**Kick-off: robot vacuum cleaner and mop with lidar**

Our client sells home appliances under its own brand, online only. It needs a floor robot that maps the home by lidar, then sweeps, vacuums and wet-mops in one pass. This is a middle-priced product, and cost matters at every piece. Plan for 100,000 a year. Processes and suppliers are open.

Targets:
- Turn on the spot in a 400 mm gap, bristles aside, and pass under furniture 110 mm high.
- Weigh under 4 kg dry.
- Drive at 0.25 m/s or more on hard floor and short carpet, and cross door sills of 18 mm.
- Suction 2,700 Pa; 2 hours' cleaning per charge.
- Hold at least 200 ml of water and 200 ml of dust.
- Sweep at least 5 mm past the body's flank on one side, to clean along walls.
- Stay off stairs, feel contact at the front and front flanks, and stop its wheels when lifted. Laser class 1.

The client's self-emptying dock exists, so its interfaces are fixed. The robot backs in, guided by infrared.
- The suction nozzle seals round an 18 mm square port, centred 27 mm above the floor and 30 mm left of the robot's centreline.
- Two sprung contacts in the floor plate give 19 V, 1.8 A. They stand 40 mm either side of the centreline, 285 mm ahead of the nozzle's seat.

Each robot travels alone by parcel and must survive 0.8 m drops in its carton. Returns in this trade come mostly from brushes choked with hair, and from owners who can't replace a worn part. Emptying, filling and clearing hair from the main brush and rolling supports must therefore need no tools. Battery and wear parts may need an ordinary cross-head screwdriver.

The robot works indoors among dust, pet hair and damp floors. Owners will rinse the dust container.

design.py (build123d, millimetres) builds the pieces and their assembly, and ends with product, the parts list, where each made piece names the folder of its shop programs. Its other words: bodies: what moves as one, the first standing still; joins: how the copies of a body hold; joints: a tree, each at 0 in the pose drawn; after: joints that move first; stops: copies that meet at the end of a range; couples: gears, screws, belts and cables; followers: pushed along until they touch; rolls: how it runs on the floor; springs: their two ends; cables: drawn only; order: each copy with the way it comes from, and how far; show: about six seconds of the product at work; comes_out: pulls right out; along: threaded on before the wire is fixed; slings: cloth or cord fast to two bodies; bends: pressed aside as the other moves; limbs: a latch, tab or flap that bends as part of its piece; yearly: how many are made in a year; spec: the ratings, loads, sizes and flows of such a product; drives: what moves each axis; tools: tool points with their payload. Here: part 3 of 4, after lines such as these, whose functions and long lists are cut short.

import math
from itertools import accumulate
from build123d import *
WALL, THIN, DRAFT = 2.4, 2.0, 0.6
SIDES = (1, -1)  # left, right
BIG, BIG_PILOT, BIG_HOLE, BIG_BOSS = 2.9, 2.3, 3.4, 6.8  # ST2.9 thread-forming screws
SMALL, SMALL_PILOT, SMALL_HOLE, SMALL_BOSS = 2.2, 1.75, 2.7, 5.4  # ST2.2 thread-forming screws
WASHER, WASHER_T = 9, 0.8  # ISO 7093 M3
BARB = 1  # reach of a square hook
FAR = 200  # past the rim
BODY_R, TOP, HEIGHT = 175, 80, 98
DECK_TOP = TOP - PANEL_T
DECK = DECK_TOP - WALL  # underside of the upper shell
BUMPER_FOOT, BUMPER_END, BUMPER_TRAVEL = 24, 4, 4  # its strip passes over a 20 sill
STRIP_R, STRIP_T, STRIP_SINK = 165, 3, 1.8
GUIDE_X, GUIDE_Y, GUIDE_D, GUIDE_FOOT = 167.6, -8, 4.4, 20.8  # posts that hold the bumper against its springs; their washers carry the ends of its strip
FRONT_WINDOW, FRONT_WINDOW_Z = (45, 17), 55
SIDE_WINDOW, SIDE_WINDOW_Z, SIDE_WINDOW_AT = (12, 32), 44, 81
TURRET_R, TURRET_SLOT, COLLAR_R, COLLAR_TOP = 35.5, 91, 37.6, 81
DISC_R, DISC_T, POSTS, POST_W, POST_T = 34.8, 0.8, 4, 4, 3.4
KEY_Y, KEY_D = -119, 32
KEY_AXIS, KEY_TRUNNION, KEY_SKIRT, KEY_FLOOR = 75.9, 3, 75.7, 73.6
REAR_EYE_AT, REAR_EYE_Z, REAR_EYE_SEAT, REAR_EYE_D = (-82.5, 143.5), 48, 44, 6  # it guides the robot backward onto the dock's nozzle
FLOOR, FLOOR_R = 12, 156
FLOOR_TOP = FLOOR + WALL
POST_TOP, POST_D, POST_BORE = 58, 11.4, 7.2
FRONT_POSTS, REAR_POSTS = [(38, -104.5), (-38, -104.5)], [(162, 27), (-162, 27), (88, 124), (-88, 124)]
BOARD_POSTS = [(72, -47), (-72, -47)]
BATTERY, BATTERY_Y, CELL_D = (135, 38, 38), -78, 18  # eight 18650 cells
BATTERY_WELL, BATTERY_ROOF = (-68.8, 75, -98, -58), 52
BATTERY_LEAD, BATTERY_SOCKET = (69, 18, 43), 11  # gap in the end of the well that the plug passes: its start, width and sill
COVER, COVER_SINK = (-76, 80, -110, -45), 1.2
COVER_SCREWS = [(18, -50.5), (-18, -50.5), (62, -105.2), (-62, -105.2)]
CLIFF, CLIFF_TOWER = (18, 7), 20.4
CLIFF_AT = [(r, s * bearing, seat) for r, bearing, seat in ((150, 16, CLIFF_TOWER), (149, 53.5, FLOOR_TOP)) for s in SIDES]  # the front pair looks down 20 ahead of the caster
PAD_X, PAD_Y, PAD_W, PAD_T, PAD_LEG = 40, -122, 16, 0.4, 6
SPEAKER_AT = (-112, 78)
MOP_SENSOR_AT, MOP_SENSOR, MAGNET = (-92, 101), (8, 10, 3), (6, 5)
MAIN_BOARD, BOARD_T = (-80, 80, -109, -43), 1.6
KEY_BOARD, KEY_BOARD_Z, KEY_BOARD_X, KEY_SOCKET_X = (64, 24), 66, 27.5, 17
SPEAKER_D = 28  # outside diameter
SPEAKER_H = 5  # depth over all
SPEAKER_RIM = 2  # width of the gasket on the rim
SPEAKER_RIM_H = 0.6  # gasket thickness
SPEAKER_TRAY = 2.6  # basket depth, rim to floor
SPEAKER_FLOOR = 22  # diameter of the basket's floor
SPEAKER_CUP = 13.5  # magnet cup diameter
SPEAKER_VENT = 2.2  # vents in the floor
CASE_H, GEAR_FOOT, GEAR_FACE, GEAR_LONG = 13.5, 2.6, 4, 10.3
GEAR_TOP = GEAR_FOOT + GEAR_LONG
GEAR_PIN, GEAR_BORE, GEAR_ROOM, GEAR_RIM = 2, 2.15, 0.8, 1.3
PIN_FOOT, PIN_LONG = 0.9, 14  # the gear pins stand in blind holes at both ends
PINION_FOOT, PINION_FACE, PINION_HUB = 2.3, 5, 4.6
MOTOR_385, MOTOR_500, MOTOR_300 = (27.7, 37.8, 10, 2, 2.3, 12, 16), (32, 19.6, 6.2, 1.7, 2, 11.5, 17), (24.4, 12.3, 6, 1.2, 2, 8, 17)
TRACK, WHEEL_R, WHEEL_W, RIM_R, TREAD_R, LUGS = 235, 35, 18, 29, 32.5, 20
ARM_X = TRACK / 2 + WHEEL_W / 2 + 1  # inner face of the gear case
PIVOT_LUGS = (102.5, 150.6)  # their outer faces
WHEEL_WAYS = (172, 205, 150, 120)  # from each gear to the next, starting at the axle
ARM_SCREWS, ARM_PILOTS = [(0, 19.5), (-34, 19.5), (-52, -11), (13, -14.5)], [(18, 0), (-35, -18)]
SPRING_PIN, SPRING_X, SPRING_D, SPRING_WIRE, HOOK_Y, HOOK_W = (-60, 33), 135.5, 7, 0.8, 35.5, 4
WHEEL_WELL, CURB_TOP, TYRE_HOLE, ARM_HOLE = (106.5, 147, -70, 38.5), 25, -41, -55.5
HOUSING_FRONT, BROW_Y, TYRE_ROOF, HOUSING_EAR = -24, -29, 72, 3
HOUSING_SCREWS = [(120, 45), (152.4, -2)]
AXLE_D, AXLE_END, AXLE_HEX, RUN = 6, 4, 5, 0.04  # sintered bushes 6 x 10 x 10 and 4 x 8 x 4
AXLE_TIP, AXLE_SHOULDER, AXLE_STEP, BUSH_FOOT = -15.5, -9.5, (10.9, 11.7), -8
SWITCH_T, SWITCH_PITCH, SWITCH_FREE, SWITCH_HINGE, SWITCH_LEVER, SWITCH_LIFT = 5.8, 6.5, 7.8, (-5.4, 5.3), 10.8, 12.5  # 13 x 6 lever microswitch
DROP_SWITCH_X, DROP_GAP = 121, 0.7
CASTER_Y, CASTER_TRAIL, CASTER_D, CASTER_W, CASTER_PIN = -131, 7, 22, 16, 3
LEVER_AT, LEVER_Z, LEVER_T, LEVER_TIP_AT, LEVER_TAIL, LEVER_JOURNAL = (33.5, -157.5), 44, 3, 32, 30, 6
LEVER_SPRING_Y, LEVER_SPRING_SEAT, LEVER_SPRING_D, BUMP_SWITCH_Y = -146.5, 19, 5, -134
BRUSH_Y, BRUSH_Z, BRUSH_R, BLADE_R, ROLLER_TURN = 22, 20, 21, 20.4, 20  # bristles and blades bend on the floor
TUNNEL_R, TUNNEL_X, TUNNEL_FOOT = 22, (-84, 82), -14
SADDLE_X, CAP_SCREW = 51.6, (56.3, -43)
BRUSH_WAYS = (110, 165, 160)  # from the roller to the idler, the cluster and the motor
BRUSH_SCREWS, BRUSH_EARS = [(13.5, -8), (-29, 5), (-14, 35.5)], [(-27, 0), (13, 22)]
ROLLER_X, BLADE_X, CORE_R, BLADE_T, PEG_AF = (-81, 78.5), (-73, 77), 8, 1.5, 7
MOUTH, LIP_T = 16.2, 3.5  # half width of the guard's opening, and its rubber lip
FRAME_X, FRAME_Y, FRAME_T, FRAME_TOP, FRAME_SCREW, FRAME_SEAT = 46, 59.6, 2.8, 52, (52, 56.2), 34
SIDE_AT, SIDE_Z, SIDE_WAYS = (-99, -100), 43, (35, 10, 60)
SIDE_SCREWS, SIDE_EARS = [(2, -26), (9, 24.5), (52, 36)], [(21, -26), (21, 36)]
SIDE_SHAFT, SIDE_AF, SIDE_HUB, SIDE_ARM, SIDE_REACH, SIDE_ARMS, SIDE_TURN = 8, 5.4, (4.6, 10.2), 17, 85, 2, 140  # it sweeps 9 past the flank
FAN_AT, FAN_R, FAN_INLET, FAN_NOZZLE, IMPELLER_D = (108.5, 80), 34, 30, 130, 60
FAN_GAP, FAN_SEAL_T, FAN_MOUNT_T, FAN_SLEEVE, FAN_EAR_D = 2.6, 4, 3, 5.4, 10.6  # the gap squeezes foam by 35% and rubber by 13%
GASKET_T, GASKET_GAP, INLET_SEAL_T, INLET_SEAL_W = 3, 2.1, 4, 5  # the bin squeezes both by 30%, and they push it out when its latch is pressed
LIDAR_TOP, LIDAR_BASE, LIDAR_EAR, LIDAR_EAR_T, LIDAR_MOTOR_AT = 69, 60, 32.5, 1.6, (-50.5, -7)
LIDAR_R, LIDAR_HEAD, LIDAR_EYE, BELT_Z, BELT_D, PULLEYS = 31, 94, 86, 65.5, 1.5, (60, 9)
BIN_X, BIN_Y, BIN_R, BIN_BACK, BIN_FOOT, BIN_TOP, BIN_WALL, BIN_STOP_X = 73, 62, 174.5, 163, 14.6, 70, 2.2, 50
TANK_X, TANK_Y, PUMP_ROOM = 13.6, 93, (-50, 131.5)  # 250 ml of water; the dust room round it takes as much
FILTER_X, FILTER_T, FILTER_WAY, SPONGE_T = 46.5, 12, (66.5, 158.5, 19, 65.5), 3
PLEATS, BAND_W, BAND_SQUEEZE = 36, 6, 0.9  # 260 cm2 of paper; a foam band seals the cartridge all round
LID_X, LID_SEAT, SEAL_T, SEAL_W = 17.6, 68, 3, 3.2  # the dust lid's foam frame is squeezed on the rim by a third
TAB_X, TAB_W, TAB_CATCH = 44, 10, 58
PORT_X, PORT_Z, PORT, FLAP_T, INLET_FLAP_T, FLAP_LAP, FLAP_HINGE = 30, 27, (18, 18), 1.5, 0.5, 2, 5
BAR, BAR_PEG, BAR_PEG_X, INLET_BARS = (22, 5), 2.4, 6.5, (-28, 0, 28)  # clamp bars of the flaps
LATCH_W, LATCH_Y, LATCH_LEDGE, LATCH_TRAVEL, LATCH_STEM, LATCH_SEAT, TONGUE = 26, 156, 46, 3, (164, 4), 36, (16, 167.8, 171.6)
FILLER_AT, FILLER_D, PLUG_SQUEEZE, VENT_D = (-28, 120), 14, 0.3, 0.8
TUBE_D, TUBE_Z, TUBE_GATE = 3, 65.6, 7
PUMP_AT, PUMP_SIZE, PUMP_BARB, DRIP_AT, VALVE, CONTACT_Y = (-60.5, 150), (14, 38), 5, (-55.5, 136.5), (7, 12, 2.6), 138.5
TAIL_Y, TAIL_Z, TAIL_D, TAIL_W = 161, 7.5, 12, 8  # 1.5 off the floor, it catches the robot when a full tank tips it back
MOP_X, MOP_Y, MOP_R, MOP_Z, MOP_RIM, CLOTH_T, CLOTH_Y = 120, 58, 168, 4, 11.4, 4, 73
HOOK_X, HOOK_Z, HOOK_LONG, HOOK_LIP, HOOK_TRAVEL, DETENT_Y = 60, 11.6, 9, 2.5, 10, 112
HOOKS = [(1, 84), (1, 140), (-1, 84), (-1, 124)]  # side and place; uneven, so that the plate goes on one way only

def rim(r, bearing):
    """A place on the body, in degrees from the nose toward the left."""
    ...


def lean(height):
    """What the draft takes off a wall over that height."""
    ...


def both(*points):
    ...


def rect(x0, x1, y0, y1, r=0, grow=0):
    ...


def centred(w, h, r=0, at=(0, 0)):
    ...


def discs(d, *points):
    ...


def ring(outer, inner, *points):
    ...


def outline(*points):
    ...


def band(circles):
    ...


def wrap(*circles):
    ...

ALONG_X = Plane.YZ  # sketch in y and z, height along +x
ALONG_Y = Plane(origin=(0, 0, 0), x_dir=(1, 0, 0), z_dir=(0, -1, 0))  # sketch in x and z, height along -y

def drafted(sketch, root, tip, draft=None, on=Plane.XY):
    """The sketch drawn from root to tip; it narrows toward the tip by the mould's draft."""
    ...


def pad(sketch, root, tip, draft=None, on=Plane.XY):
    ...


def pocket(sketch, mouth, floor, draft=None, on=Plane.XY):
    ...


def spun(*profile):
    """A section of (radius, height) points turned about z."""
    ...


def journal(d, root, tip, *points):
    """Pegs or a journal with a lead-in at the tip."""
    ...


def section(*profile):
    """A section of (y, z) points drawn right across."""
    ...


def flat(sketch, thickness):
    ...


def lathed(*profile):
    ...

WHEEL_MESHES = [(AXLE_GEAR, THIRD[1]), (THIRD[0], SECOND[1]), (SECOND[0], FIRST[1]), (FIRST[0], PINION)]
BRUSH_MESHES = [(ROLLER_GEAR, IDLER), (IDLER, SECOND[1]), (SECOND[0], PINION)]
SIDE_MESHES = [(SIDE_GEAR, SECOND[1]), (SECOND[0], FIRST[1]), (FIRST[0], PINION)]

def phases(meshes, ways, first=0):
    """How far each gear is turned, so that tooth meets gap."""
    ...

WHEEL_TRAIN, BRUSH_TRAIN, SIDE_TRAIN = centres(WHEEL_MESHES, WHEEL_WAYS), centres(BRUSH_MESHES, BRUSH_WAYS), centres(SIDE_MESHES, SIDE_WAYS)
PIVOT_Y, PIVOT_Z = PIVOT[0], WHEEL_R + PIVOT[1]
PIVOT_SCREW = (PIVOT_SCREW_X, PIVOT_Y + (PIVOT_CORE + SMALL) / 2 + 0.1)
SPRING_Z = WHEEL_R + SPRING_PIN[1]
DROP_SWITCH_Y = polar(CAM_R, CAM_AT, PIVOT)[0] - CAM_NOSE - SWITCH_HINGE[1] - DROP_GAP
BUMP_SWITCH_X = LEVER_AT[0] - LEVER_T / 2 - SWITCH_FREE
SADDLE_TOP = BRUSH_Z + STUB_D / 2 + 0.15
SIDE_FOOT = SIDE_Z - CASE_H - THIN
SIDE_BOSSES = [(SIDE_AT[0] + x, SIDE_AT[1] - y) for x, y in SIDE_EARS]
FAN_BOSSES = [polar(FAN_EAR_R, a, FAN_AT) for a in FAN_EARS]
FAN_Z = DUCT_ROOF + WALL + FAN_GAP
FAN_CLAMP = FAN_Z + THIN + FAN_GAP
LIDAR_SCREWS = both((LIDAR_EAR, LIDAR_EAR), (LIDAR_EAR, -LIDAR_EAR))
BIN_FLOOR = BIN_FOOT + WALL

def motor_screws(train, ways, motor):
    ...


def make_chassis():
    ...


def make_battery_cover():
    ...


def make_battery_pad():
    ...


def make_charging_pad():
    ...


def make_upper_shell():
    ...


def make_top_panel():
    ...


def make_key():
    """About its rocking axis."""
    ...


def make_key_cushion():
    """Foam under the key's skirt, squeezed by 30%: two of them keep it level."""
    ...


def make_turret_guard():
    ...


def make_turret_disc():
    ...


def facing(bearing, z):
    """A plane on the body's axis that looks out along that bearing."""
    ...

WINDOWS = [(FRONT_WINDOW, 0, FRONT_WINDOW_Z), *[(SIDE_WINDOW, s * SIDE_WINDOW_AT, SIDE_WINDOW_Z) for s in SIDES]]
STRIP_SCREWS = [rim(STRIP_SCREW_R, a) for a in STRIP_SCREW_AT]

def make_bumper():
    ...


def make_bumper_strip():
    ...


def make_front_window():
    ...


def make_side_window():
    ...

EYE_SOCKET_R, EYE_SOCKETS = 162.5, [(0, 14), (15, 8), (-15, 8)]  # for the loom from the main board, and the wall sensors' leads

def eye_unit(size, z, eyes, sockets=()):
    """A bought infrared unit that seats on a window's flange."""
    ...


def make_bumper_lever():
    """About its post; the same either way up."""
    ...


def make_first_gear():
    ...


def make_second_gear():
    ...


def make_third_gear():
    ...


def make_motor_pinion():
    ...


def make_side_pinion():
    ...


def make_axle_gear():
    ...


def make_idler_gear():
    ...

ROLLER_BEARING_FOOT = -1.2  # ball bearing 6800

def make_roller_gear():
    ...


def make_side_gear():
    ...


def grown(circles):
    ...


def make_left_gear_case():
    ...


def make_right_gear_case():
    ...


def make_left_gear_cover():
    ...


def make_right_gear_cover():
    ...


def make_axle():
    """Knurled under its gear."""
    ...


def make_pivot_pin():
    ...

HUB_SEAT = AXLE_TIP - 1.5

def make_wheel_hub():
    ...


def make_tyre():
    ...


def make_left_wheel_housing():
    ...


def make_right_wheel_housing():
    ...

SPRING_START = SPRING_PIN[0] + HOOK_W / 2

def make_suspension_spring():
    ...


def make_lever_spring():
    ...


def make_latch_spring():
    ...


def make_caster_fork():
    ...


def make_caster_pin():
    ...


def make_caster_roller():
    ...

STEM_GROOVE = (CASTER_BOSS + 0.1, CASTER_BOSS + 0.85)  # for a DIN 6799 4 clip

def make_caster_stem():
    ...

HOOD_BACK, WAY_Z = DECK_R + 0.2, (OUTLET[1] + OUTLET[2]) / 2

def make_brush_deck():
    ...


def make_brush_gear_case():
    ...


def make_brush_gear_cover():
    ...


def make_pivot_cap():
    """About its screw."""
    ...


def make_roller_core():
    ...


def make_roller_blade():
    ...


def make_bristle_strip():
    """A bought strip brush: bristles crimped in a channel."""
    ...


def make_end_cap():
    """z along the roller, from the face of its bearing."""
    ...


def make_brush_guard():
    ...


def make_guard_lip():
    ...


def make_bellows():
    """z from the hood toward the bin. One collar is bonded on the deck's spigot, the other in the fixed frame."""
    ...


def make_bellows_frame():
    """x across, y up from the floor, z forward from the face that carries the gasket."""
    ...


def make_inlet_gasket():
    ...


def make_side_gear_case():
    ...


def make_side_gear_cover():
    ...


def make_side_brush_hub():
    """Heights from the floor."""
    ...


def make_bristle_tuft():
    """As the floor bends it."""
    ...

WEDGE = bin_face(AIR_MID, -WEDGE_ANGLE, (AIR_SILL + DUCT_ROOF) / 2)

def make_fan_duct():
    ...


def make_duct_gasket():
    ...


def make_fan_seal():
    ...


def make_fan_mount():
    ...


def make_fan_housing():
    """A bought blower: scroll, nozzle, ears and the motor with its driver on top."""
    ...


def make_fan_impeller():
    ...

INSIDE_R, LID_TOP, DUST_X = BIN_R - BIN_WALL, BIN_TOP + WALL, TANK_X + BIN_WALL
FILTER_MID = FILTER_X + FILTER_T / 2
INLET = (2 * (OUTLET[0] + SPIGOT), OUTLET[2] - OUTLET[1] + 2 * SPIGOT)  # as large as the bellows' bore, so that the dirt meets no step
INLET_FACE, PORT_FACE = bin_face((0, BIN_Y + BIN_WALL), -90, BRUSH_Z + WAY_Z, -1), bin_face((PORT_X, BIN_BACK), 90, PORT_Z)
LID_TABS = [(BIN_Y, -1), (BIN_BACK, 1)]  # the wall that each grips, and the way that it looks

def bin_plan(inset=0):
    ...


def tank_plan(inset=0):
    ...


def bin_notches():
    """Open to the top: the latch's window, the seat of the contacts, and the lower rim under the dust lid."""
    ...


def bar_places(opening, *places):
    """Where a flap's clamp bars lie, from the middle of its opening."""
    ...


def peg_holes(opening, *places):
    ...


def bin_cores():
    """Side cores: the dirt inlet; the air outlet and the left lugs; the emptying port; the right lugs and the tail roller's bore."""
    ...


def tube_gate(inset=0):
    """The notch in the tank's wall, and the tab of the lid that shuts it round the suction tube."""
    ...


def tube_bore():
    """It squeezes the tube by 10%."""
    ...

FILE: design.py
def make_bin():
    inside, stem = bin_plan(BIN_WALL), (0, LATCH_STEM[0])
    with BuildPart() as tub:
        pad(bin_plan(), BIN_TOP, BIN_FOOT)
        dust, pump_room = inside - rect(-FAR, TANK_X, TANK_Y, FAR, grow=BIN_WALL), inside & rect(-FAR, *PUMP_ROOM, FAR)
        for room in (dust, tank_plan(), pump_room, rect(-TANK_X, TANK_X, LATCH_Y, FAR) & discs(2 * INSIDE_R)):
            pocket(room, BIN_TOP, BIN_FLOOR)
        # ribs that hold the filters, and the pads that the dust lid's tabs catch under
        pad(Sketch() + [centred(2.2, 6, at=(x, y)) for x in (FILTER_X - SPONGE_T - 1.1, FILTER_X + FILTER_T + 1.1) for y in (BIN_Y + 4, BIN_BACK - 4)], BIN_FLOOR, FILTER_WAY[3] - 6)
        pad(Sketch() + [centred(TAB_W, 2 * BARB, at=(TAB_X, y)) for y, _ in LID_TABS], LID_SEAT, TAB_CATCH)
        # guide of the latch, the pump's seat and the valve's hole
        pad(discs(8.4, stem), BIN_FLOOR, LATCH_SEAT)
        pocket(discs(LATCH_STEM[1] + 0.3, stem), LATCH_SEAT, BIN_FLOOR, 0)
        pad(discs(PUMP_SIZE[0] + 3, PUMP_AT), BIN_FLOOR, BIN_FLOOR + 3)
        pocket(discs(PUMP_SIZE[0] - 0.08, PUMP_AT), BIN_FLOOR + 3, BIN_FLOOR, 0)
        pocket(discs(VALVE[2] - 0.06, DRIP_AT), BIN_FOOT, BIN_FLOOR)
        # underneath: lugs and detent ridge for the mop, and the ramped cheeks of the tail roller
        pad(Sketch() + [rect(s * (HOOK_X - THIN), s * (HOOK_X + HOOK_LIP), y - HOOK_LONG / 2, y + HOOK_LONG / 2 + THIN) for s, y in HOOKS], BIN_FOOT, HOOK_Z - THIN)
        pad(outline(*[(DETENT_Y + u, BIN_FOOT - v) for u, v in ((-1.1, 0), (-0.3, 0.8), (0.3, 0.8), (1.1, 0))]), -4, 4, 0, ALONG_X)
        cheek = drafted(wrap(((TAIL_Y, TAIL_Z), 3), ((TAIL_Y - 15, BIN_FOOT + 1), 1), ((TAIL_Y + 2, BIN_FOOT + 1), 1)), -FAR, FAR, 0, ALONG_X)
        add(cheek & drafted(Sketch() + [rect(s * (TAIL_W / 2 + 0.2), s * PIN_LONG / 2, 0, FAR) for s in SIDES], BIN_FOOT, 0))
        pocket(tube_gate(), BIN_TOP, TUBE_Z)
        add([tube_bore(), *bin_notches(), *bin_cores()], mode=Mode.SUBTRACT)
    return tub.part


def lid_plan(inset=0):
    return bin_plan(inset) & rect(LID_X + 0.5 + inset, FAR, 0, BIN_BACK + 1)


def seal_windows(inset=0):
    """The dirty and the clean side; the bar between them lies on the filter's band."""
    return lid_plan(SEAL_W + inset) - centred(BAND_W + 0.4 + 2 * inset, 2 * FAR, at=(FILTER_MID, 0))


def tab_cores():
    """They come through the lid and form its hooks."""
    return drafted(Sketch() + [rect(TAB_X - TAB_W / 2 - 0.6, TAB_X + TAB_W / 2 + 0.6, y - 0.2 * s, y + 1.6 * s) for y, s in LID_TABS], LID_TOP, TAB_CATCH)


def make_dust_lid():
    with BuildPart() as lid:
        pad(lid_plan() + [centred(TAB_W + 6, 6, at=(TAB_X, y)) for y, _ in LID_TABS], BIN_TOP, LID_TOP)
        pad(seal_windows() - seal_windows(1.2), BIN_TOP, FILTER_WAY[3] + 0.3)  # ribs that back the seal and hold the filters down
        for y, s in LID_TABS:  # a fingernail lifts either tab off its pad
            pad(rect(TAB_X - TAB_W / 2 - 3, TAB_X + TAB_W / 2 + 3, y + 1.2 * s, y + 3 * s), BIN_TOP, TAB_CATCH - 4)
            add(section(*[(y + u * s, TAB_CATCH - v) for u, v in ((2, 0), (0.2, 0), (0.2, 1), (2, 4))]) & drafted(centred(TAB_W, 10, at=(TAB_X, y)), TAB_CATCH, TAB_CATCH - 4))
        add(tab_cores(), mode=Mode.SUBTRACT)
    return lid.part


def make_lid_seal():
    return flat(lid_plan() - seal_windows(), SEAL_T)


def over_ledge():
    """The room over the tank lid's ledge."""
    return drafted(rect(LID_X, FAR, 0, FAR), LID_TOP, LID_SEAT)


def make_tank_lid():
    """It also roofs the front of the dust room."""
    width, y0, y1 = TONGUE
    ends = BIN_Y + BIN_WALL + 0.1, BIN_BACK - BIN_WALL - 0.1
    with BuildPart() as lid:
        pad(bin_plan() & rect(-FAR, LID_X + 1, 0, FAR), BIN_TOP, LID_TOP)
        pad(tank_plan(0.15) - tank_plan(1.5), BIN_TOP, BIN_TOP - THIN)  # tongue of the weld
        pad(rect(DUST_X + 0.1, LID_X + SEAL_W + 0.3, *ends), BIN_TOP, LID_SEAT - BIN_WALL)  # ledge that carries the dust lid's seal
        add(over_ledge(), mode=Mode.SUBTRACT)
        pad(centred(5, 1.6, at=(PUMP_AT[0], PUMP_AT[1] + 5)), BIN_TOP, BIN_FLOOR + PUMP_SIZE[1] - PUMP_BARB + 0.1)  # holds the pump down in its seat
        pad(tube_gate(0.02), BIN_TOP, TUBE_Z)
        add(tube_bore(), mode=Mode.SUBTRACT)
        recess = [(FILLER_AT, FILLER_D / 2 + 3.6), ((FILLER_AT[0] + 12, FILLER_AT[1]), 5)]  # with room for a fingernail
        pad(wrap(*grown(recess)), BIN_TOP, BIN_TOP - THIN)
        pocket(wrap(*recess), LID_TOP, LID_TOP - THIN)
        pocket(discs(FILLER_D, FILLER_AT), LID_TOP - THIN, BIN_TOP - THIN)
        pocket(rect(-width / 2, width / 2, y0, y1, grow=0.25), BIN_TOP, LID_TOP)
    return lid.part


def make_filler_plug():
    """A pinhole lets air in as the pump draws."""
    r = FILLER_D / 2 + PLUG_SQUEEZE
    return lathed((VENT_D / 2, 1.8), (r + 3, 1.8), (r + 3, 0), (r, 0), (r, -3), (r - 0.8, -5), (r - 2, -5), (r - 2.1, 0), (VENT_D / 2, 0))


def make_bin_latch():
    """A thumb ledge on a stem, with a lip to draw the bin by, and the tongue that catches behind the shell's rim."""
    width, y0, y1 = TONGUE
    back, ledge, arm = LATCH_Y + 0.5, LATCH_LEDGE + WALL, BIN_TOP - WALL
    with BuildPart() as latch:
        frame = outline((back, LATCH_LEDGE), (INSIDE_R - 1.2, LATCH_LEDGE), (INSIDE_R - 1.2, ledge), (back + WALL, ledge), (back + WALL, arm), (y1, arm), (y1, BIN_TOP), (back, BIN_TOP))
        tongue = outline((y0, arm + 0.5), (y1, arm + 0.5), (y1, DECK - 0.4), (y1 - 1, DECK - 0.4), (y0, LID_TOP + 0.2))
        for s in SIDES:
            pad(frame, 0, s * LATCH_W / 2, on=ALONG_X)
            pad(tongue, 0, s * width / 2, on=ALONG_X)
            pad(rect(INSIDE_R - 3, BIN_R - 0.7, LATCH_LEDGE, ledge) + rect(BIN_R - 0.7 - THIN, BIN_R - 0.7, LATCH_LEDGE, ledge + 4, 0.8), 0, s * (LATCH_W / 2 - 2.2), on=ALONG_X)
        pad(discs(LATCH_STEM[1], (0, LATCH_STEM[0])), LATCH_LEDGE + 1, LATCH_SEAT - 7, 0)
    return latch.part


def flap(opening, thickness, *bars):
    """It laps its opening all round, and hangs from the bars that clamp its top edge."""
    w, h = opening
    return flat(rect(-w / 2 - FLAP_LAP, w / 2 + FLAP_LAP, -h / 2 - FLAP_LAP, h / 2 + FLAP_HINGE + BAR[1], 2) - peg_holes(opening, *bars), thickness)


def make_emptying_flap():
    """Outside: the robot's suction holds it shut, the dock's bends it open."""
    return flap(PORT, FLAP_T, 0)


def make_inlet_flap():
    """Inside: the air lifts it, and it keeps the dirt in when the fan stops."""
    return flap(INLET, INLET_FLAP_T, *INLET_BARS)


def make_flap_bar():
    """Its pegs go through the flap and are welded in the bin's wall."""
    with BuildPart() as bar:
        pad(centred(*BAR, 1), 0, THIN)
        journal(BAR_PEG, 0, -INLET_FLAP_T - BIN_WALL, *both((BAR_PEG_X, 0)))
    return bar.part


def make_sponge_filter():
    return flat(rect(BIN_Y + BIN_WALL + 0.6, BIN_BACK - BIN_WALL - 0.6, BIN_FLOOR, FILTER_WAY[3], 1), SPONGE_T)


def make_hepa_filter():
    """A bought cartridge: pleats in a frame."""
    y0, y1, z0, z1 = FILTER_WAY
    pleats = [(y0 + 1.5 + k * (y1 - y0 - 3) / (2 * PLEATS), 0.5 + k % 2 * (FILTER_T - 3)) for k in range(2 * PLEATS + 1)]
    with BuildPart() as cartridge:
        pad(rect(*FILTER_WAY) - rect(*FILTER_WAY, grow=-THIN), 0, FILTER_T, 0)
        pad(outline(*pleats, *[(y, x + 2) for y, x in pleats[::-1]]), -z0 - 1, -z1 + 1, 0, ALONG_Y)
    return cartridge.part


def make_filter_band():
    """The cartridge's foam band: it presses on both walls, the floor and the lid's seal."""
    wall = lambda z: BIN_WALL + lean(BIN_TOP - z) - BAND_SQUEEZE
    levels = (BIN_FLOOR - BAND_SQUEEZE, LID_SEAT)
    return flat(outline(*[(BIN_Y + wall(z), z) for z in levels], *[(BIN_BACK - wall(z), z) for z in levels[::-1]]) - rect(*FILTER_WAY), BAND_W)


def mop_plan(inset=0):
    return (rect(-MOP_X, MOP_X, MOP_Y, FAR, 8, grow=-inset) & discs(2 * (MOP_R - inset))) - rect(-TAIL_W, TAIL_W, TAIL_Y - 17, FAR, 2, inset)


def under_mop():
    """All that lies under the plate; its front is a 30 degree ramp that leads a sill under the cloth."""
    nose, toe = MOP_RIM - WALL, MOP_Z - CLOTH_T / 2
    return section((0, -FAR), (0, nose), (MOP_Y, nose), (MOP_Y + (nose - toe) / math.tan(math.radians(30)), toe), (CLOTH_Y - 1, toe), (CLOTH_Y - 0.2, MOP_Z), (FAR, MOP_Z), (FAR, -FAR))


def mop_hook_cores():
    return drafted(Sketch() + [rect(s * (HOOK_X - 1), s * (HOOK_X + HOOK_LIP + 0.3), y - HOOK_LONG / 2 - 0.5, y + HOOK_LONG / 2 + 0.5) for s, y in HOOKS], MOP_Z, HOOK_Z + 0.1)


def make_mop_plate():
    """It is offered up under the bin and slid back onto its stops, where the drag of the cloth keeps it; a detent holds it in reverse."""
    top, post = MOP_Z + WALL, DETENT_Y + 1.4
    with BuildPart() as plate:
        pad(mop_plan(), MOP_Z - CLOTH_T, MOP_RIM)
        add(under_mop(), mode=Mode.SUBTRACT)
        add(drafted(mop_plan(1.9), MOP_RIM, top) & section((MOP_Y + 0.6, MOP_RIM), (MOP_Y + 0.6 + (MOP_RIM - top) / math.tan(math.radians(30)), top), (FAR, top), (FAR, MOP_RIM)), mode=Mode.SUBTRACT)
        stand = (-BIN_STOP_X, BIN_STOP_X, CLOTH_Y + 5, TAIL_Y - 21)
        pad(rect(*stand, 6) - rect(*stand, 4.2, grow=-1.8), top, BIN_FOOT)  # stands under the bin
        pad(Sketch() + [rect(s * (HOOK_X + 0.2), s * (HOOK_X + HOOK_LIP + 2.5), y - HOOK_LONG / 2, y + HOOK_LONG / 2) for s, y in HOOKS], top, BIN_FOOT - 0.3)
        add(mop_hook_cores(), mode=Mode.SUBTRACT)
        # the detent's tongue and nose; 15 N slides the plate off
        pocket(rect(-7.5, 7.5, post - 20, post + 3.5, 1) - rect(-6, 6, post - 21, post + 2), MOP_Z, top)
        add(section(*[(post + u, BIN_FOOT - v) for u, v in ((-0.3, 0.1), (-2, 1.8), (-2, 10), (2, 10), (2, 1.8), (0.3, 0.1))]) & drafted(centred(8, WALL, at=(0, post)), top, BIN_FOOT))
        pad(discs(MAGNET[0] + 3.4, MOP_SENSOR_AT), top, MOP_RIM)
        pocket(discs(MAGNET[0] + 0.2, MOP_SENSOR_AT), MOP_RIM, MOP_RIM - MAGNET[1])
        pocket(discs(5, DRIP_AT), MOP_Z, top)
        pocket(centred(170, 3, 1, (0, DRIP_AT[1])), MOP_Z, MOP_Z + 0.8)  # leads the water across the cloth
    return plate.part


def make_mop_cloth():
    return flat(mop_plan() & rect(-FAR, FAR, CLOTH_Y, FAR), CLOTH_T)


# ---------------------------------------------------------------- boards
BOARD_HOLES = FRONT_POSTS + BOARD_POSTS
# side-entry sockets: the edge that each looks out of, and its place along it
SOCKETS = {"right wheel": ("rear", -57), "speaker": ("rear", -43), "lidar": ("rear", 8), "brush": ("rear", 22), "fan": ("rear", 39), "left wheel": ("rear", 57),
           "left drop": ("left", -60), "battery": ("left", -85), "left side cliff": ("left", -100),
           "right drop": ("right", -60), "tail": ("right", -70.5), "right side cliff": ("right", -83), "side brush": ("right", -100),
           "dock": ("front", 64), "left cliff": ("front", 51), "left bump": ("front", 27), "eyes": ("front", 14), "key": ("front", -1), "right cliff": ("front", -16), "right bump": ("front", -27)}
PLUG_DEPTH = 3.5  # where the wires enter a plug
OUTWARD = {"rear": (0, 1), "front": (0, -1), "left": (1, 0), "right": (-1, 0)}


def socket(name):
    """Where a socket's mouth lies on the main board's edge."""
    edge, along = SOCKETS[name]
    x0, x1, y0, y1 = MAIN_BOARD
    return {"rear": (along, y1), "front": (along, y0), "left": (x1, along), "right": (x0, along)}[edge]


def make_main_board():
    return flat(rect(*MAIN_BOARD, 3) - discs(3.2, *BOARD_HOLES), BOARD_T)


def make_key_board():
    return flat(centred(*KEY_BOARD, 2) - discs(SMALL_HOLE, *both((KEY_BOARD_X, 0))), BOARD_T)


# ---------------------------------------------------------------- bought parts
def pan_screw(d, length, head, high, point):
    with BuildPart() as screw:
        add(spun((0, -length), (d * (0.1 if point > 1 else 0.38), -length), (d / 2, point - length), (d / 2, 0), (head / 2, 0), (head / 2, 0.55 * high), (head / 3, high), (0, high)))
        pocket(centred(head / 2, head / 8) + centred(head / 8, head / 2), high, 0.4 * high)  # cross recess
    return screw.part


def dowel(d, length):
    return lathed((0, 0), (0.4 * d, 0), (d / 2, d / 10), (d / 2, length - d / 10), (0.4 * d, length), (0, length))


def sleeve(bore, outer, length):
    return flat(ring(outer, bore), length)


def e_clip(groove, outer, thickness):
    """Open toward +y."""
    return flat(ring(outer, groove) - outline((0.4 * groove, 0.3 * groove), (groove / 2, outer / 2), (-groove / 2, outer / 2), (-0.4 * groove, 0.3 * groove)), thickness)


def motor_can(motor):
    can, length, boss, boss_h, shaft, _, pitch = motor
    with BuildPart() as body:
        pad(discs(can), 0, 3 - length, 0)
        fillet(body.edges().group_by(Axis.Z)[-1], 0.9)
        pad(discs(can - 1), 3 - length, -length)
        pad(discs(boss), 0, boss_h)
        pad(centred(0.4, 2.6, at=(can / 3, 0)) + centred(0.4, 2.6, at=(-can / 3, 0)), -length, -length - 2.5)  # terminals
        pocket(discs(shaft + 0.04), boss_h, -length, 0)
        pocket(discs(2.5, *both((pitch / 2, 0))), 0, -5, 0)
    return body.part


def motor_shaft(motor, tail=0):
    with BuildPart() as shaft:
        pad(discs(motor[4]), -motor[1] - tail, motor[5], 0)
        chamfer(shaft.edges().group_by(Axis.Z)[-1], 0.2)
    return shaft.part


ENCODER_Z = -MOTOR_385[1] - 2.5


def make_encoder_board():
    with BuildPart() as board:
        pad(ring(26, 6), ENCODER_Z, ENCODER_Z - 1.2)
        pad(centred(3, 4, at=(9.5, 0)), ENCODER_Z - 1.2, ENCODER_Z - 2.7)  # Hall sensor
        pad(centred(4, 11, at=(-9.5, 0)), ENCODER_Z - 1.2, ENCODER_Z - 4.2)  # socket
    return board.part


def make_encoder_disc():
    with BuildPart() as disc:
        pad(ring(13, MOTOR_385[4]), ENCODER_Z - 1.8, ENCODER_Z - 4.2)
    return disc.part


def make_switch_case():
    with BuildPart() as case:
        pad(rect(-6.4, 6.4, -1.5, 5, 0.4), 0, SWITCH_T, 0)
        pocket(discs(2, *both((SWITCH_PITCH / 2, 0))), 0, SWITCH_T, 0)
        pocket(discs(1.3, SWITCH_HINGE), SWITCH_T / 2 - 1.7, SWITCH_T / 2 + 1.7, 0)
        pad(Sketch() + [centred(0.5, 3.5, at=(x, -3.25)) for x in (-5.08, 0, 5.08)], SWITCH_T / 2 - 0.6, SWITCH_T / 2 + 0.6)
    return case.part


def make_switch_lever():
    """About its hinge."""
    with BuildPart() as lever:
        pad(discs(1.2) + rect(0, SWITCH_LEVER, -0.15, 0.15), SWITCH_T / 2 - 1.6, SWITCH_T / 2 + 1.6, 0)
    return lever.part


def make_cliff_sensor():
    """Snaps into the floor from above; z = 0 is the seat of its flange."""
    with BuildPart() as sensor:
        pad(centred(CLIFF[0] + 3, CLIFF[1] + 2, 1), 0, 1.5)
        pad(centred(8, 4), 1.5, 5.5, 0)  # socket
        pad(centred(*CLIFF), 0, -WALL - 1.6, 0)
        for s in SIDES:
            pad(outline((s * CLIFF[0] / 2, -WALL - 0.05), (s * (CLIFF[0] / 2 + 0.45), -WALL - 0.05), (s * CLIFF[0] / 2, -WALL - 1.5)), -1.5, 1.5, 0, ALONG_Y)
        pocket(discs(4, *both((4, 0))), -WALL - 1.6, -WALL)  # emitter and receiver
    return sensor.part


def make_speaker_basket():
    a, b, g = SPEAKER_D / 2 - SPEAKER_RIM - 0.8, SPEAKER_FLOOR / 2, -SPEAKER_RIM_H
    with BuildPart() as basket:
        with BuildSketch(Plane.XZ):  # 0.5 mm sheet, pressed to a tray with a flat rim
            with BuildLine():
                Polyline((0, -SPEAKER_TRAY), (b, -SPEAKER_TRAY), (a, g), (SPEAKER_D / 2, g), (SPEAKER_D / 2, g - 0.5), (a + 0.5, g - 0.5), (b + 0.4, -SPEAKER_TRAY - 0.5), (0, -SPEAKER_TRAY - 0.5), close=True)
            make_face()
        revolve(axis=Axis.Z)
        with PolarLocations((SPEAKER_CUP + SPEAKER_FLOOR) / 4, 6):
            Cylinder(SPEAKER_VENT / 2, 100, mode=Mode.SUBTRACT)
        with Locations((0, 0, -SPEAKER_H)):
            Cylinder(SPEAKER_CUP / 2, SPEAKER_H - SPEAKER_TRAY, align=(Align.CENTER, Align.CENTER, Align.MIN))  # the magnet in its cup
        fillet(basket.edges().group_by(Axis.Z)[0], 0.5)
    return basket.part


def make_speaker_cone():
    a, g, c = SPEAKER_D / 2 - SPEAKER_RIM, -SPEAKER_RIM_H, SPEAKER_CUP * 0.36
    roll, low = 0.07 * SPEAKER_D, -SPEAKER_TRAY + 0.6
    with BuildPart() as cone:
        with BuildSketch(Plane.XZ):  # rim, roll, cone and dome: one curve drawn twice, 0.25 mm apart
            with BuildLine():
                for up in (0, 0.25):
                    Line((a - 0.02, g + up), (a - 0.8, g + up))
                    ThreePointArc((a - 0.8, g + up), (a - 0.8 - roll / 2, g + up + 0.1 * roll), (a - 0.8 - roll, g + up))
                    Line((a - 0.8 - roll, g + up), (c, low + up))
                    ThreePointArc((c, low + up), (c / 2, low + up + 0.19 * c), (0, low + up + 0.25 * c))
                Line((a - 0.02, g), (a - 0.02, g + 0.25))
                Line((0, low + 0.25 * c), (0, low + 0.25 * c + 0.25))
            make_face()
        revolve(axis=Axis.Z)
    return cone.part


def make_speaker_gasket():
    with BuildPart() as gasket:
        Cylinder(SPEAKER_D / 2, SPEAKER_RIM_H, align=(Align.CENTER, Align.CENTER, Align.MAX))
        Cylinder(SPEAKER_D / 2 - SPEAKER_RIM, SPEAKER_RIM_H, align=(Align.CENTER, Align.CENTER, Align.MAX), mode=Mode.SUBTRACT)
    return gasket.part


def make_speaker_terminals():
    wide = (SPEAKER_FLOOR - SPEAKER_CUP) / 2 - 0.6
    with BuildPart() as terminals:
        with Locations((0, -(SPEAKER_FLOOR + SPEAKER_CUP) / 4, -SPEAKER_TRAY - 0.5)):
            Box(SPEAKER_CUP * 0.38, wide, 0.6, align=(Align.CENTER, Align.CENTER, Align.MAX))
        with Locations((-SPEAKER_CUP * 0.1, -(SPEAKER_FLOOR + SPEAKER_CUP) / 4, -SPEAKER_TRAY - 1.1), (SPEAKER_CUP * 0.1, -(SPEAKER_FLOOR + SPEAKER_CUP) / 4, -SPEAKER_TRAY - 1.1)):
            Cylinder(min(wide, SPEAKER_CUP * 0.2) * 0.4, 0.2, align=(Align.CENTER, Align.CENTER, Align.MAX))  # solder
    return terminals.part


def make_battery():
    """Eight 18650 cells in a sleeve, with their protection board and its socket at one end."""
    length, width, height = BATTERY
    with BuildPart() as pack:
        pad(centred(width, height, CELL_D / 2 + 0.5, (0, height / 2)), -length / 2, length / 2, 0, ALONG_X)
        pad(rect(length / 2, length / 2 + 5.8, -7.5, 7.5), 4, BATTERY_SOCKET, 0)
    return pack.part


def make_pump():
    d, height = PUMP_SIZE
    with BuildPart() as pump:
        pad(discs(d), 0, height - PUMP_BARB, 0)
        pad(discs(2.4, *both((3.5, 0))), height - PUMP_BARB, height, 0)  # hose barbs
    return pump.part


def make_check_valve():
    d, high, barb_d = VALVE
    with BuildPart() as valve:
        pad(discs(d), 0, high, 0)
        pad(discs(barb_d), -PUMP_BARB, high + PUMP_BARB, 0)
    return valve.part


def make_rear_receiver():
    with BuildPart() as receiver:
        pad(centred(10, 5), 0, 8, 0)
        pad(discs(4.6, (0, REAR_EYE_Z - REAR_EYE_SEAT)), -2.5, -5.5, 0, ALONG_Y)  # lens
        pad(centred(6, 4, at=(0, 5)), 2.5, 5.5, 0, ALONG_Y)  # socket
        pocket(discs(2, *both((SWITCH_PITCH / 2, 0))), 0, 3.2, 0)
    return receiver.part


def make_mop_sensor():
    with BuildPart() as sensor:
        pad(centred(*MOP_SENSOR[:2]), 0, MOP_SENSOR[2])
        pad(centred(6, 4, at=(0, -2)), MOP_SENSOR[2], MOP_SENSOR[2] + 4, 0)  # socket
    return sensor.part

def contact_block(x0, x1, reach):
    """Two contacts in a holder that slides into the notch of a wall."""
    with BuildPart() as block:
        pad(rect(x0, x1, -5.9, 5.9), 0, 7.8, 0)
        pad(discs(2.4, (-3, 4), (3, 4)), (x0 + x1) / 2, reach, 0, ALONG_X)
    return block.part


def make_lidar_base():
    with BuildPart() as base:
        pad(wrap(((0, 0), TURRET_R + 1), (LIDAR_MOTOR_AT, 14)), LIDAR_BASE, LIDAR_TOP, 0)
        pad(wrap(*[(at, 4.5) for at in LIDAR_SCREWS]), LIDAR_TOP - LIDAR_EAR_T, LIDAR_TOP)
        pocket(wrap(((0, 0), TURRET_R - 1), (LIDAR_MOTOR_AT, 12)), LIDAR_TOP, LIDAR_BASE + THIN, 0)
        pad(ring(23, 15), LIDAR_BASE + THIN, LIDAR_BASE + 3.5)
        pad(ring(20, 15), LIDAR_BASE + 3.5, LIDAR_BASE + 10.5, 0)  # holds the fixed coil and the light link
        pad(centred(11, 5, at=(15, -26)), LIDAR_BASE, LIDAR_BASE - 4, 0)  # socket
        pocket(discs(MOTOR_300[2] + 0.1, LIDAR_MOTOR_AT), LIDAR_BASE, LIDAR_BASE + THIN)
        pocket(discs(BIG_HOLE, *LIDAR_SCREWS), LIDAR_TOP - LIDAR_EAR_T, LIDAR_TOP)
    return base.part


def make_lidar_rotor():
    r, foot = PULLEYS[0] / 2 - BELT_D / 2, LIDAR_BASE + 3.5
    with BuildPart() as rotor:
        add(spun((16, foot), (r + 1, foot), (r + 1, BELT_Z - 1.6), (r, BELT_Z - 0.8), (r, BELT_Z + 0.8), (LIDAR_R, BELT_Z + 2.5), (LIDAR_R, LIDAR_HEAD - 1), (LIDAR_R - 1, LIDAR_HEAD), (0, LIDAR_HEAD), (0, foot + 9), (14.5, foot + 9), (14.5, foot + 7), (16, foot + 7)))
        pocket(discs(7, (-12, LIDAR_EYE)) + discs(5, (13, LIDAR_EYE)), -LIDAR_R, -LIDAR_R + 8, 0, ALONG_Y)  # lens and laser
    return rotor.part


def make_lidar_pulley():
    r = PULLEYS[1] / 2 - BELT_D / 2
    return lathed((1, -2), (r + 1.2, -2), (r + 1.2, -1.6), (r, -0.8), (r, 0.8), (r + 1.2, 1.6), (r + 1.2, 2), (1, 2))


def make_lidar_belt():
    path = band([((0, 0), PULLEYS[0] / 2), (LIDAR_MOTOR_AT, PULLEYS[1] / 2)])
    with BuildPart() as belt:
        with BuildSketch(Plane(origin=path @ 0, z_dir=path % 0)):
            Circle(BELT_D / 2)
        sweep(path=path)
    return belt.part


# ---------------------------------------------------------------- places
FLIP = Rot(180, 0, 0)
ARM = {s: Plane(origin=(s * ARM_X, 0, WHEEL_R), x_dir=(0, s, 0), z_dir=(s, 0, 0)).location for s in SIDES}
ROLLER = Pos(0, BRUSH_Y, BRUSH_Z)
BRUSH_CASE = ROLLER * ALONG_X.offset(TUNNEL_X[1]).location
SIDE_CASE = Pos(*SIDE_AT, SIDE_Z) * FLIP
CASTER = Pos(0, CASTER_Y, 0)
SPEAKER = Pos(*SPEAKER_AT, FLOOR_TOP) * Rot(0, 180, 0)
SIDE_BRUSH = Pos(*SIDE_AT, 0) * Rot(0, 0, SIDE_TURN)
WHEEL_TURNS, BRUSH_TURNS, SIDE_TURNS = phases(WHEEL_MESHES, WHEEL_WAYS), phases(BRUSH_MESHES, BRUSH_WAYS, ROLLER_TURN), phases(SIDE_MESHES, SIDE_WAYS, -SIDE_TURN)
UPSIDE_DOWN = Pos(0, 0, GEAR_LONG) * FLIP
DROP_SWITCH = [Plane(origin=(s * DROP_SWITCH_X, DROP_SWITCH_Y, CURB_TOP + (1 - s) * SWITCH_T / 2), x_dir=(s, 0, 0), z_dir=(0, 0, s)).location for s in SIDES]
PIVOT_PIN = [Pos(s * PIVOT_LUGS[1], PIVOT_Y, PIVOT_Z) * Rot(0, -90 * s, 0) for s in SIDES]
BUMP_SWITCH = [Plane(origin=(s * BUMP_SWITCH_X, BUMP_SWITCH_Y, LEVER_Z + s * SWITCH_T / 2), x_dir=(0, 1, 0), z_dir=(0, 0, -s)).location for s in SIDES]
DROP_PRESSED = math.degrees(math.asin((DROP_GAP - 0.15) / SWITCH_LEVER))
SWITCHES = [(at, DROP_PRESSED) for at in DROP_SWITCH] + [(at, SWITCH_LIFT) for at in BUMP_SWITCH]
CLIFFS = [Pos(*rim(r, a), seat) * Rot(0, 0, a) for r, a, seat in CLIFF_AT]
ROTOR = ROLLER * Rot(ROLLER_TURN, 0, 0)
FRAME = Pos(0, FRAME_Y, 0) * ALONG_Y.location
FLAP_BARS = [face.location * Pos(*at, t) for face, t, places in ((PORT_FACE, FLAP_T, bar_places(PORT, 0)), (INLET_FACE, INLET_FLAP_T, bar_places(INLET, *INLET_BARS))) for at in places]
TAIL = Pos(0, TAIL_Y, TAIL_Z) * Rot(0, 90, 0)


def on_arm(s, at=(0, 0), z=0, turn=0):
    return ARM[s] * Pos(s * at[0], at[1], z) * Rot(0, 0, turn if s > 0 else 180 - turn)


def on_case(case, at=(0, 0), z=0, turn=0):
    return case * Pos(*at, z) * Rot(0, 0, turn)


def wheel_motor(s):
    return on_arm(s, WHEEL_TRAIN[-1], 0, WHEEL_WAYS[-1] + 90)


BRUSH_MOTOR, SIDE_MOTOR = on_case(BRUSH_CASE, BRUSH_TRAIN[-1], 0, BRUSH_WAYS[-1] + 90), on_case(SIDE_CASE, SIDE_TRAIN[-1], 0, SIDE_WAYS[-1] + 90)

if __name__ == "__main__":
    big, small, long_screw = pan_screw(BIG, 9.5, 5.5, 2.4, 2.3), pan_screw(SMALL, 6.5, 4.2, 1.8, 1.8), pan_screw(BIG, 13, 5.5, 2.4, 2.3)
    washer, fan_mount, fan_screw = sleeve(3.2, WASHER, WASHER_T), make_fan_mount(), pan_screw(BIG, 19, 5.5, 2.4, 2.3)
    motor_screw, wheel_screw = pan_screw(2.5, 5, 5, 2.1, 0.3), pan_screw(3, 6, 5.6, 2.4, 0.4)
    first, second, third, axle_gear, motor_pinion = make_first_gear(), make_second_gear(), make_third_gear(), make_axle_gear(), make_motor_pinion()
    axle, hub, tyre, gear_pin, can = make_axle(), make_wheel_hub(), make_tyre(), dowel(GEAR_PIN, PIN_LONG), motor_can(MOTOR_385)
    lever, side_window, wall_sensor = make_bumper_lever(), make_side_window(), eye_unit(SIDE_WINDOW, SIDE_WINDOW_Z, [(0, 8), (0, -8)])
    switch_case, switch_lever, cliff_sensor, blade, bristles, tuft = make_switch_case(), make_switch_lever(), make_cliff_sensor(), make_roller_blade(), make_bristle_strip(), make_bristle_tuft()
    flap_bar = make_flap_bar()
    assembly = Compound(children=[
        Pos(0, 0, 0) * make_chassis(),  # Chassis-1
        Pos(0, 0, 0) * make_upper_shell(),  # Upper shell-1
        Pos(0, 0, DECK_TOP) * make_top_panel(),  # Top panel-1
        Pos(0, KEY_Y, KEY_AXIS) * make_key(),  # Key-1
        *[Pos(0, KEY_Y, KEY_FLOOR) * Rot(0, 0, turn) * make_key_cushion() for turn in (0, 180)],  # Key cushion
        Pos(0, 0, 0) * make_turret_guard(),  # Turret guard-1
        Pos(0, 0, HEIGHT - DISC_T) * make_turret_disc(),  # Turret disc-1
        *[Pos(*at, POST_TOP - WALL) * FLIP * long_screw for at in FRONT_POSTS + REAR_POSTS],  # Shell screw
        Pos(0, 0, 0) * make_bumper(),  # Bumper-1
        Pos(0, 0, 0) * make_bumper_strip(),  # Bumper strip-1
        *[Pos(*at, BUMPER_FOOT - STRIP_T + STRIP_SINK) * FLIP * small for at in STRIP_SCREWS],  # Strip screw
        *[Pos(*at, GUIDE_FOOT - WASHER_T) * washer for at in both((GUIDE_X, GUIDE_Y))],  # Guide washer
        *[Pos(*at, GUIDE_FOOT - WASHER_T) * FLIP * small for at in both((GUIDE_X, GUIDE_Y))],  # Guide screw
        facing(0, FRONT_WINDOW_Z).location * make_front_window(),  # Front window-1
        facing(0, FRONT_WINDOW_Z).location * eye_unit(FRONT_WINDOW, FRONT_WINDOW_Z, [(-14, 0), (0, 0), (14, 0)], EYE_SOCKETS),  # Front sensor-1
        *[facing(a, z).location * side_window for _, a, z in WINDOWS[1:]],  # Side window
        *[facing(a, z).location * wall_sensor for _, a, z in WINDOWS[1:]],  # Wall sensor
        *[Pos(s * LEVER_AT[0], LEVER_AT[1], LEVER_Z) * Rot(0, 90 - 90 * s, 0) * lever for s in SIDES],  # Bumper lever
        *[Pos(*at, LEVER_Z + LEVER_T / 2 + 0.1) * washer for at in both(LEVER_AT)],  # Lever washer
        *[Pos(*at, LEVER_Z + LEVER_T / 2 + 0.1 + WASHER_T) * big for at in both(LEVER_AT)],  # Lever screw
        *[Pos(s * LEVER_SPRING_SEAT, LEVER_SPRING_Y, LEVER_Z) * Rot(0, 90 * s, 0) * make_lever_spring() for s in SIDES],  # Lever spring
        *[at * switch_case for at, _ in SWITCHES],  # Microswitch
        *[at * Pos(SWITCH_HINGE) * Rot(0, 0, lift) * switch_lever for at, lift in SWITCHES],  # Microswitch lever
        *[at * cliff_sensor for at in CLIFFS],  # Cliff sensor
        Pos(*REAR_EYE_AT, REAR_EYE_SEAT) * make_rear_receiver(),  # Rear receiver-1
        Pos(*MOP_SENSOR_AT, FLOOR_TOP) * make_mop_sensor(),  # Mop sensor-1
        *[Pos(*at, FLOOR - PAD_T) * make_charging_pad() for at in both((PAD_X, PAD_Y))],  # Charging pad
        SPEAKER * make_speaker_basket(),  # Speaker basket-1
        SPEAKER * make_speaker_cone(),  # Speaker cone-1
        SPEAKER * make_speaker_gasket(),  # Speaker gasket-1
        SPEAKER * make_speaker_terminals(),  # Speaker terminals-1
        Pos(0, BATTERY_Y, BATTERY_ROOF - BATTERY[2]) * make_battery(),  # Battery-1
        Pos(0, BATTERY_Y, FLOOR) * make_battery_pad(),  # Battery pad-1
        Pos(0, 0, 0) * make_battery_cover(),  # Battery cover-1
        *[Pos(*at, FLOOR - WALL + COVER_SINK) * FLIP * small for at in COVER_SCREWS],  # Cover screw
        Pos(0, 0, POST_TOP) * make_main_board(),  # Main board-1
        *[Pos(*at, POST_TOP + BOARD_T) * big for at in BOARD_POSTS],  # Board screw
        Pos(0, KEY_Y, KEY_BOARD_Z) * make_key_board(),  # Key board-1
        *[Pos(*at, KEY_BOARD_Z) * FLIP * small for at in both((KEY_BOARD_X, KEY_Y))],  # Key board screw
        ARM[1] * make_left_gear_case(),  # Left gear case-1
        ARM[-1] * make_right_gear_case(),  # Right gear case-1
        ARM[1] * make_left_gear_cover(),  # Left gear cover-1
        ARM[-1] * make_right_gear_cover(),  # Right gear cover-1
        *[on_arm(s, at, CASE_H + THIN) * small for s in SIDES for at in ARM_SCREWS],  # Arm screw
        *[wheel_motor(s) * can for s in SIDES],  # Wheel motor
        *[wheel_motor(s) * motor_shaft(MOTOR_385, 7) for s in SIDES],  # Wheel motor shaft
        *[wheel_motor(s) * make_encoder_board() for s in SIDES],  # Encoder board
        *[wheel_motor(s) * make_encoder_disc() for s in SIDES],  # Encoder disc
        *[on_arm(s, at, THIN) * motor_screw for s in SIDES for at in motor_screws(WHEEL_TRAIN, WHEEL_WAYS, MOTOR_385)],  # Motor screw
        *[on_arm(s, at, PIN_FOOT) * gear_pin for s in SIDES for at in WHEEL_TRAIN[1:-1]],  # Gear pin
        *[on_arm(s, WHEEL_TRAIN[4], PINION_FOOT, WHEEL_TURNS[4]) * motor_pinion for s in SIDES],  # Motor pinion
        *[on_arm(s, WHEEL_TRAIN[3], GEAR_FOOT, WHEEL_TURNS[3]) * first for s in SIDES],  # First gear
        *[on_arm(s, WHEEL_TRAIN[2], GEAR_FOOT, WHEEL_TURNS[2]) * UPSIDE_DOWN * second for s in SIDES],  # Second gear
        *[on_arm(s, WHEEL_TRAIN[1], GEAR_FOOT, WHEEL_TURNS[1]) * third for s in SIDES],  # Third gear
        *[on_arm(s) * axle_gear for s in SIDES],  # Axle gear
        *[ARM[s] * axle for s in SIDES],  # Axle
        *[on_arm(s, z=BUSH_FOOT) * sleeve(AXLE_D, 10, 10) for s in SIDES],  # Inner bush
        *[on_arm(s, z=GEAR_TOP + 0.2) * sleeve(AXLE_END, 8, 4) for s in SIDES],  # Outer bush
        *[ARM[s] * hub for s in SIDES],  # Wheel hub
        *[ARM[s] * tyre for s in SIDES],  # Tyre
        *[on_arm(s, z=HUB_SEAT) * FLIP * wheel_screw for s in SIDES],  # Wheel screw
        *[at * make_pivot_pin() for at in PIVOT_PIN],  # Pivot pin
        *[Pos(*at, PIVOT_Z + 4.6) * small for at in both(PIVOT_SCREW)],  # Pivot pin screw
        Pos(0, 0, 0) * make_left_wheel_housing(),  # Left wheel housing-1
        Pos(0, 0, 0) * make_right_wheel_housing(),  # Right wheel housing-1
        *[Pos(*at, CURB_TOP + HOUSING_EAR) * big for at in both(*HOUSING_SCREWS)],  # Housing screw
        *[Pos(s * SPRING_X, SPRING_START, SPRING_Z) * Rot(-90, 0, 0) * make_suspension_spring() for s in SIDES],  # Suspension spring
        CASTER * make_caster_fork(),  # Caster fork-1
        CASTER * make_caster_stem(),  # Caster stem-1
        CASTER * Pos(0, 0, STEM_GROOVE[0]) * Rot(0, 0, 180) * e_clip(4, 9, 0.7),  # Caster clip-1
        CASTER * Pos(0, CASTER_TRAIL, CASTER_D / 2) * Rot(0, 90, 0) * make_caster_roller(),  # Caster roller-1
        CASTER * Pos(0, CASTER_TRAIL, CASTER_D / 2) * Rot(0, 90, 0) * make_caster_pin(),  # Caster pin-1
        ROLLER * make_brush_deck(),  # Brush deck-1
        BRUSH_CASE * make_brush_gear_case(),  # Brush gear case-1
        BRUSH_CASE * make_brush_gear_cover(),  # Brush gear cover-1
        *[on_case(BRUSH_CASE, at, CASE_H + THIN) * small for at in BRUSH_SCREWS],  # Brush case screw
        *[on_case(BRUSH_CASE, at, THIN) * small for at in BRUSH_EARS],  # Deck screw
        BRUSH_MOTOR * can,  # Brush motor-1
        BRUSH_MOTOR * motor_shaft(MOTOR_385),  # Brush motor shaft-1
        *[on_case(BRUSH_CASE, at, THIN) * motor_screw for at in motor_screws(BRUSH_TRAIN, BRUSH_WAYS, MOTOR_385)],  # Motor screw
        *[on_case(BRUSH_CASE, at, PIN_FOOT) * gear_pin for at in BRUSH_TRAIN[1:-1]],  # Gear pin
        on_case(BRUSH_CASE, BRUSH_TRAIN[3], PINION_FOOT, BRUSH_TURNS[3]) * motor_pinion,  # Motor pinion-3
        on_case(BRUSH_CASE, BRUSH_TRAIN[2], GEAR_FOOT, BRUSH_TURNS[2]) * second,  # Second gear-3
        on_case(BRUSH_CASE, BRUSH_TRAIN[1], 0, BRUSH_TURNS[1]) * make_idler_gear(),  # Idler gear-1
        on_case(BRUSH_CASE, turn=ROLLER_TURN) * make_roller_gear(),  # Roller gear-1
        on_case(BRUSH_CASE, z=ROLLER_BEARING_FOOT) * sleeve(10, 12.9, 5),  # Drive bearing inner ring-1
        on_case(BRUSH_CASE, z=ROLLER_BEARING_FOOT) * sleeve(12.94, 19, 5),  # Drive bearing outer ring-1
        ROTOR * make_roller_core(),  # Roller core-1
        *[ROTOR * Rot(90 * s, 0, 0) * Pos(0, 0, -BLADE_T / 2) * blade for s in SIDES],  # Roller blade
        *[ROTOR * Rot(90 - 90 * s, 0, 0) * bristles for s in SIDES],  # Bristle strip
        ROLLER * ALONG_X.offset(ROLLER_X[0]).location * sleeve(6, 8.2, 5),  # Idle bearing inner ring-1
        ROLLER * ALONG_X.offset(ROLLER_X[0]).location * sleeve(8.24, 13, 5),  # Idle bearing outer ring-1
        ROLLER * ALONG_X.offset(ROLLER_X[0]).location * make_end_cap(),  # End cap-1
        ROLLER * make_brush_guard(),  # Brush guard-1
        ROLLER * Pos(0, 0, TUNNEL_FOOT - WALL - LIP_T) * make_guard_lip(),  # Guard lip-1
        ROLLER * Pos(0, HOOD_BACK, WAY_Z) * Rot(-90, 0, 0) * make_bellows(),  # Bellows-1
        FRAME * make_bellows_frame(),  # Bellows frame-1
        FRAME * Pos(0, BRUSH_Z + WAY_Z, -INLET_SEAL_T) * make_inlet_gasket(),  # Inlet gasket-1
        *[Pos(*at, FRAME_SEAT + WALL) * big for at in both(FRAME_SCREW)],  # Frame screw
        *[Pos(*at, SADDLE_TOP) * make_pivot_cap() for at in both(CAP_SCREW)],  # Pivot cap
        *[Pos(*at, SADDLE_TOP + WALL) * big for at in both(CAP_SCREW)],  # Pivot cap screw
        SIDE_CASE * make_side_gear_case(),  # Side gear case-1
        SIDE_CASE * make_side_gear_cover(),  # Side gear cover-1
        *[on_case(SIDE_CASE, at, CASE_H + THIN) * small for at in SIDE_SCREWS],  # Side case screw
        *[Pos(*at, SIDE_FOOT + THIN) * small for at in SIDE_BOSSES],  # Side drive screw
        SIDE_MOTOR * motor_can(MOTOR_500),  # Side motor-1
        SIDE_MOTOR * motor_shaft(MOTOR_500),  # Side motor shaft-1
        *[on_case(SIDE_CASE, at, THIN) * motor_screw for at in motor_screws(SIDE_TRAIN, SIDE_WAYS, MOTOR_500)],  # Motor screw
        *[on_case(SIDE_CASE, at, PIN_FOOT) * gear_pin for at in SIDE_TRAIN[1:-1]],  # Gear pin
        on_case(SIDE_CASE, SIDE_TRAIN[3], PINION_FOOT, SIDE_TURNS[3]) * make_side_pinion(),  # Side pinion-1
        on_case(SIDE_CASE, SIDE_TRAIN[2], GEAR_FOOT, SIDE_TURNS[2]) * first,  # First gear-3
        on_case(SIDE_CASE, SIDE_TRAIN[1], GEAR_FOOT, SIDE_TURNS[1]) * UPSIDE_DOWN * second,  # Second gear-4
        on_case(SIDE_CASE, turn=SIDE_TURNS[0]) * make_side_gear(),  # Side gear-1
        SIDE_BRUSH * make_side_brush_hub(),  # Side brush hub-1
        *[SIDE_BRUSH * Rot(0, 0, k * 360 / SIDE_ARMS) * tuft for k in range(SIDE_ARMS)],  # Bristle tuft
        SIDE_BRUSH * Pos(0, 0, SIDE_HUB[0] + 1.7) * FLIP * small,  # Side brush screw-1
        Pos(0, 0, 0) * make_fan_duct(),  # Fan duct-1
        WEDGE.offset(GASKET_GAP - GASKET_T).location * make_duct_gasket(),  # Duct gasket-1
        Pos(*FAN_AT, FAN_Z - FAN_GAP) * make_fan_seal(),  # Fan seal-1
        *[Pos(*at, top - (FAN_GAP + FAN_MOUNT_T) / 2) * fan_mount for top in (FAN_Z, FAN_CLAMP) for at in FAN_BOSSES],  # Fan mount
        Pos(*FAN_AT, FAN_Z) * make_fan_housing(),  # Fan-1
        Pos(*FAN_AT, FAN_Z) * make_fan_impeller(),  # Fan impeller-1
        *[Pos(*at, FAN_CLAMP) * washer for at in FAN_BOSSES],  # Fan washer
        *[Pos(*at, FAN_CLAMP + WASHER_T) * fan_screw for at in FAN_BOSSES],  # Fan screw
        Pos(0, 0, 0) * make_lidar_base(),  # Lidar base-1
        Pos(0, 0, 0) * make_lidar_rotor(),  # Lidar rotor-1
        Pos(0, 0, LIDAR_BASE + 3.5) * sleeve(20, 23.8, 7),  # Lidar bearing inner ring-1
        Pos(0, 0, LIDAR_BASE + 3.5) * sleeve(23.84, 32, 7),  # Lidar bearing outer ring-1
        Pos(*LIDAR_MOTOR_AT, LIDAR_BASE) * motor_can(MOTOR_300),  # Lidar motor-1
        Pos(*LIDAR_MOTOR_AT, LIDAR_BASE) * motor_shaft(MOTOR_300),  # Lidar motor shaft-1
        Pos(*LIDAR_MOTOR_AT, BELT_Z) * make_lidar_pulley(),  # Lidar pulley-1
        Pos(0, 0, BELT_Z) * make_lidar_belt(),  # Lidar belt-1
        *[Pos(*at, LIDAR_TOP - LIDAR_EAR_T) * FLIP * big for at in LIDAR_SCREWS],  # Lidar screw
        Pos(0, 0, 0) * make_bin(),  # Bin-1
        Pos(0, 0, 0) * make_dust_lid(),  # Dust lid-1
        Pos(0, 0, BIN_TOP - SEAL_T) * make_lid_seal(),  # Lid seal-1
        Pos(0, 0, 0) * make_tank_lid(),  # Tank lid-1
        Pos(*FILLER_AT, LID_TOP - THIN) * make_filler_plug(),  # Filler plug-1
        Pos(0, 0, 0) * make_bin_latch(),  # Bin latch-1
        Pos(0, LATCH_STEM[0], LATCH_SEAT) * make_latch_spring(),  # Latch spring-1
        PORT_FACE.location * make_emptying_flap(),  # Emptying flap-1
        INLET_FACE.location * make_inlet_flap(),  # Inlet flap-1
        *[at * flap_bar for at in FLAP_BARS],  # Flap bar
        ALONG_X.offset(FILTER_X - SPONGE_T).location * make_sponge_filter(),  # Sponge filter-1
        ALONG_X.offset(FILTER_X).location * make_hepa_filter(),  # HEPA filter-1
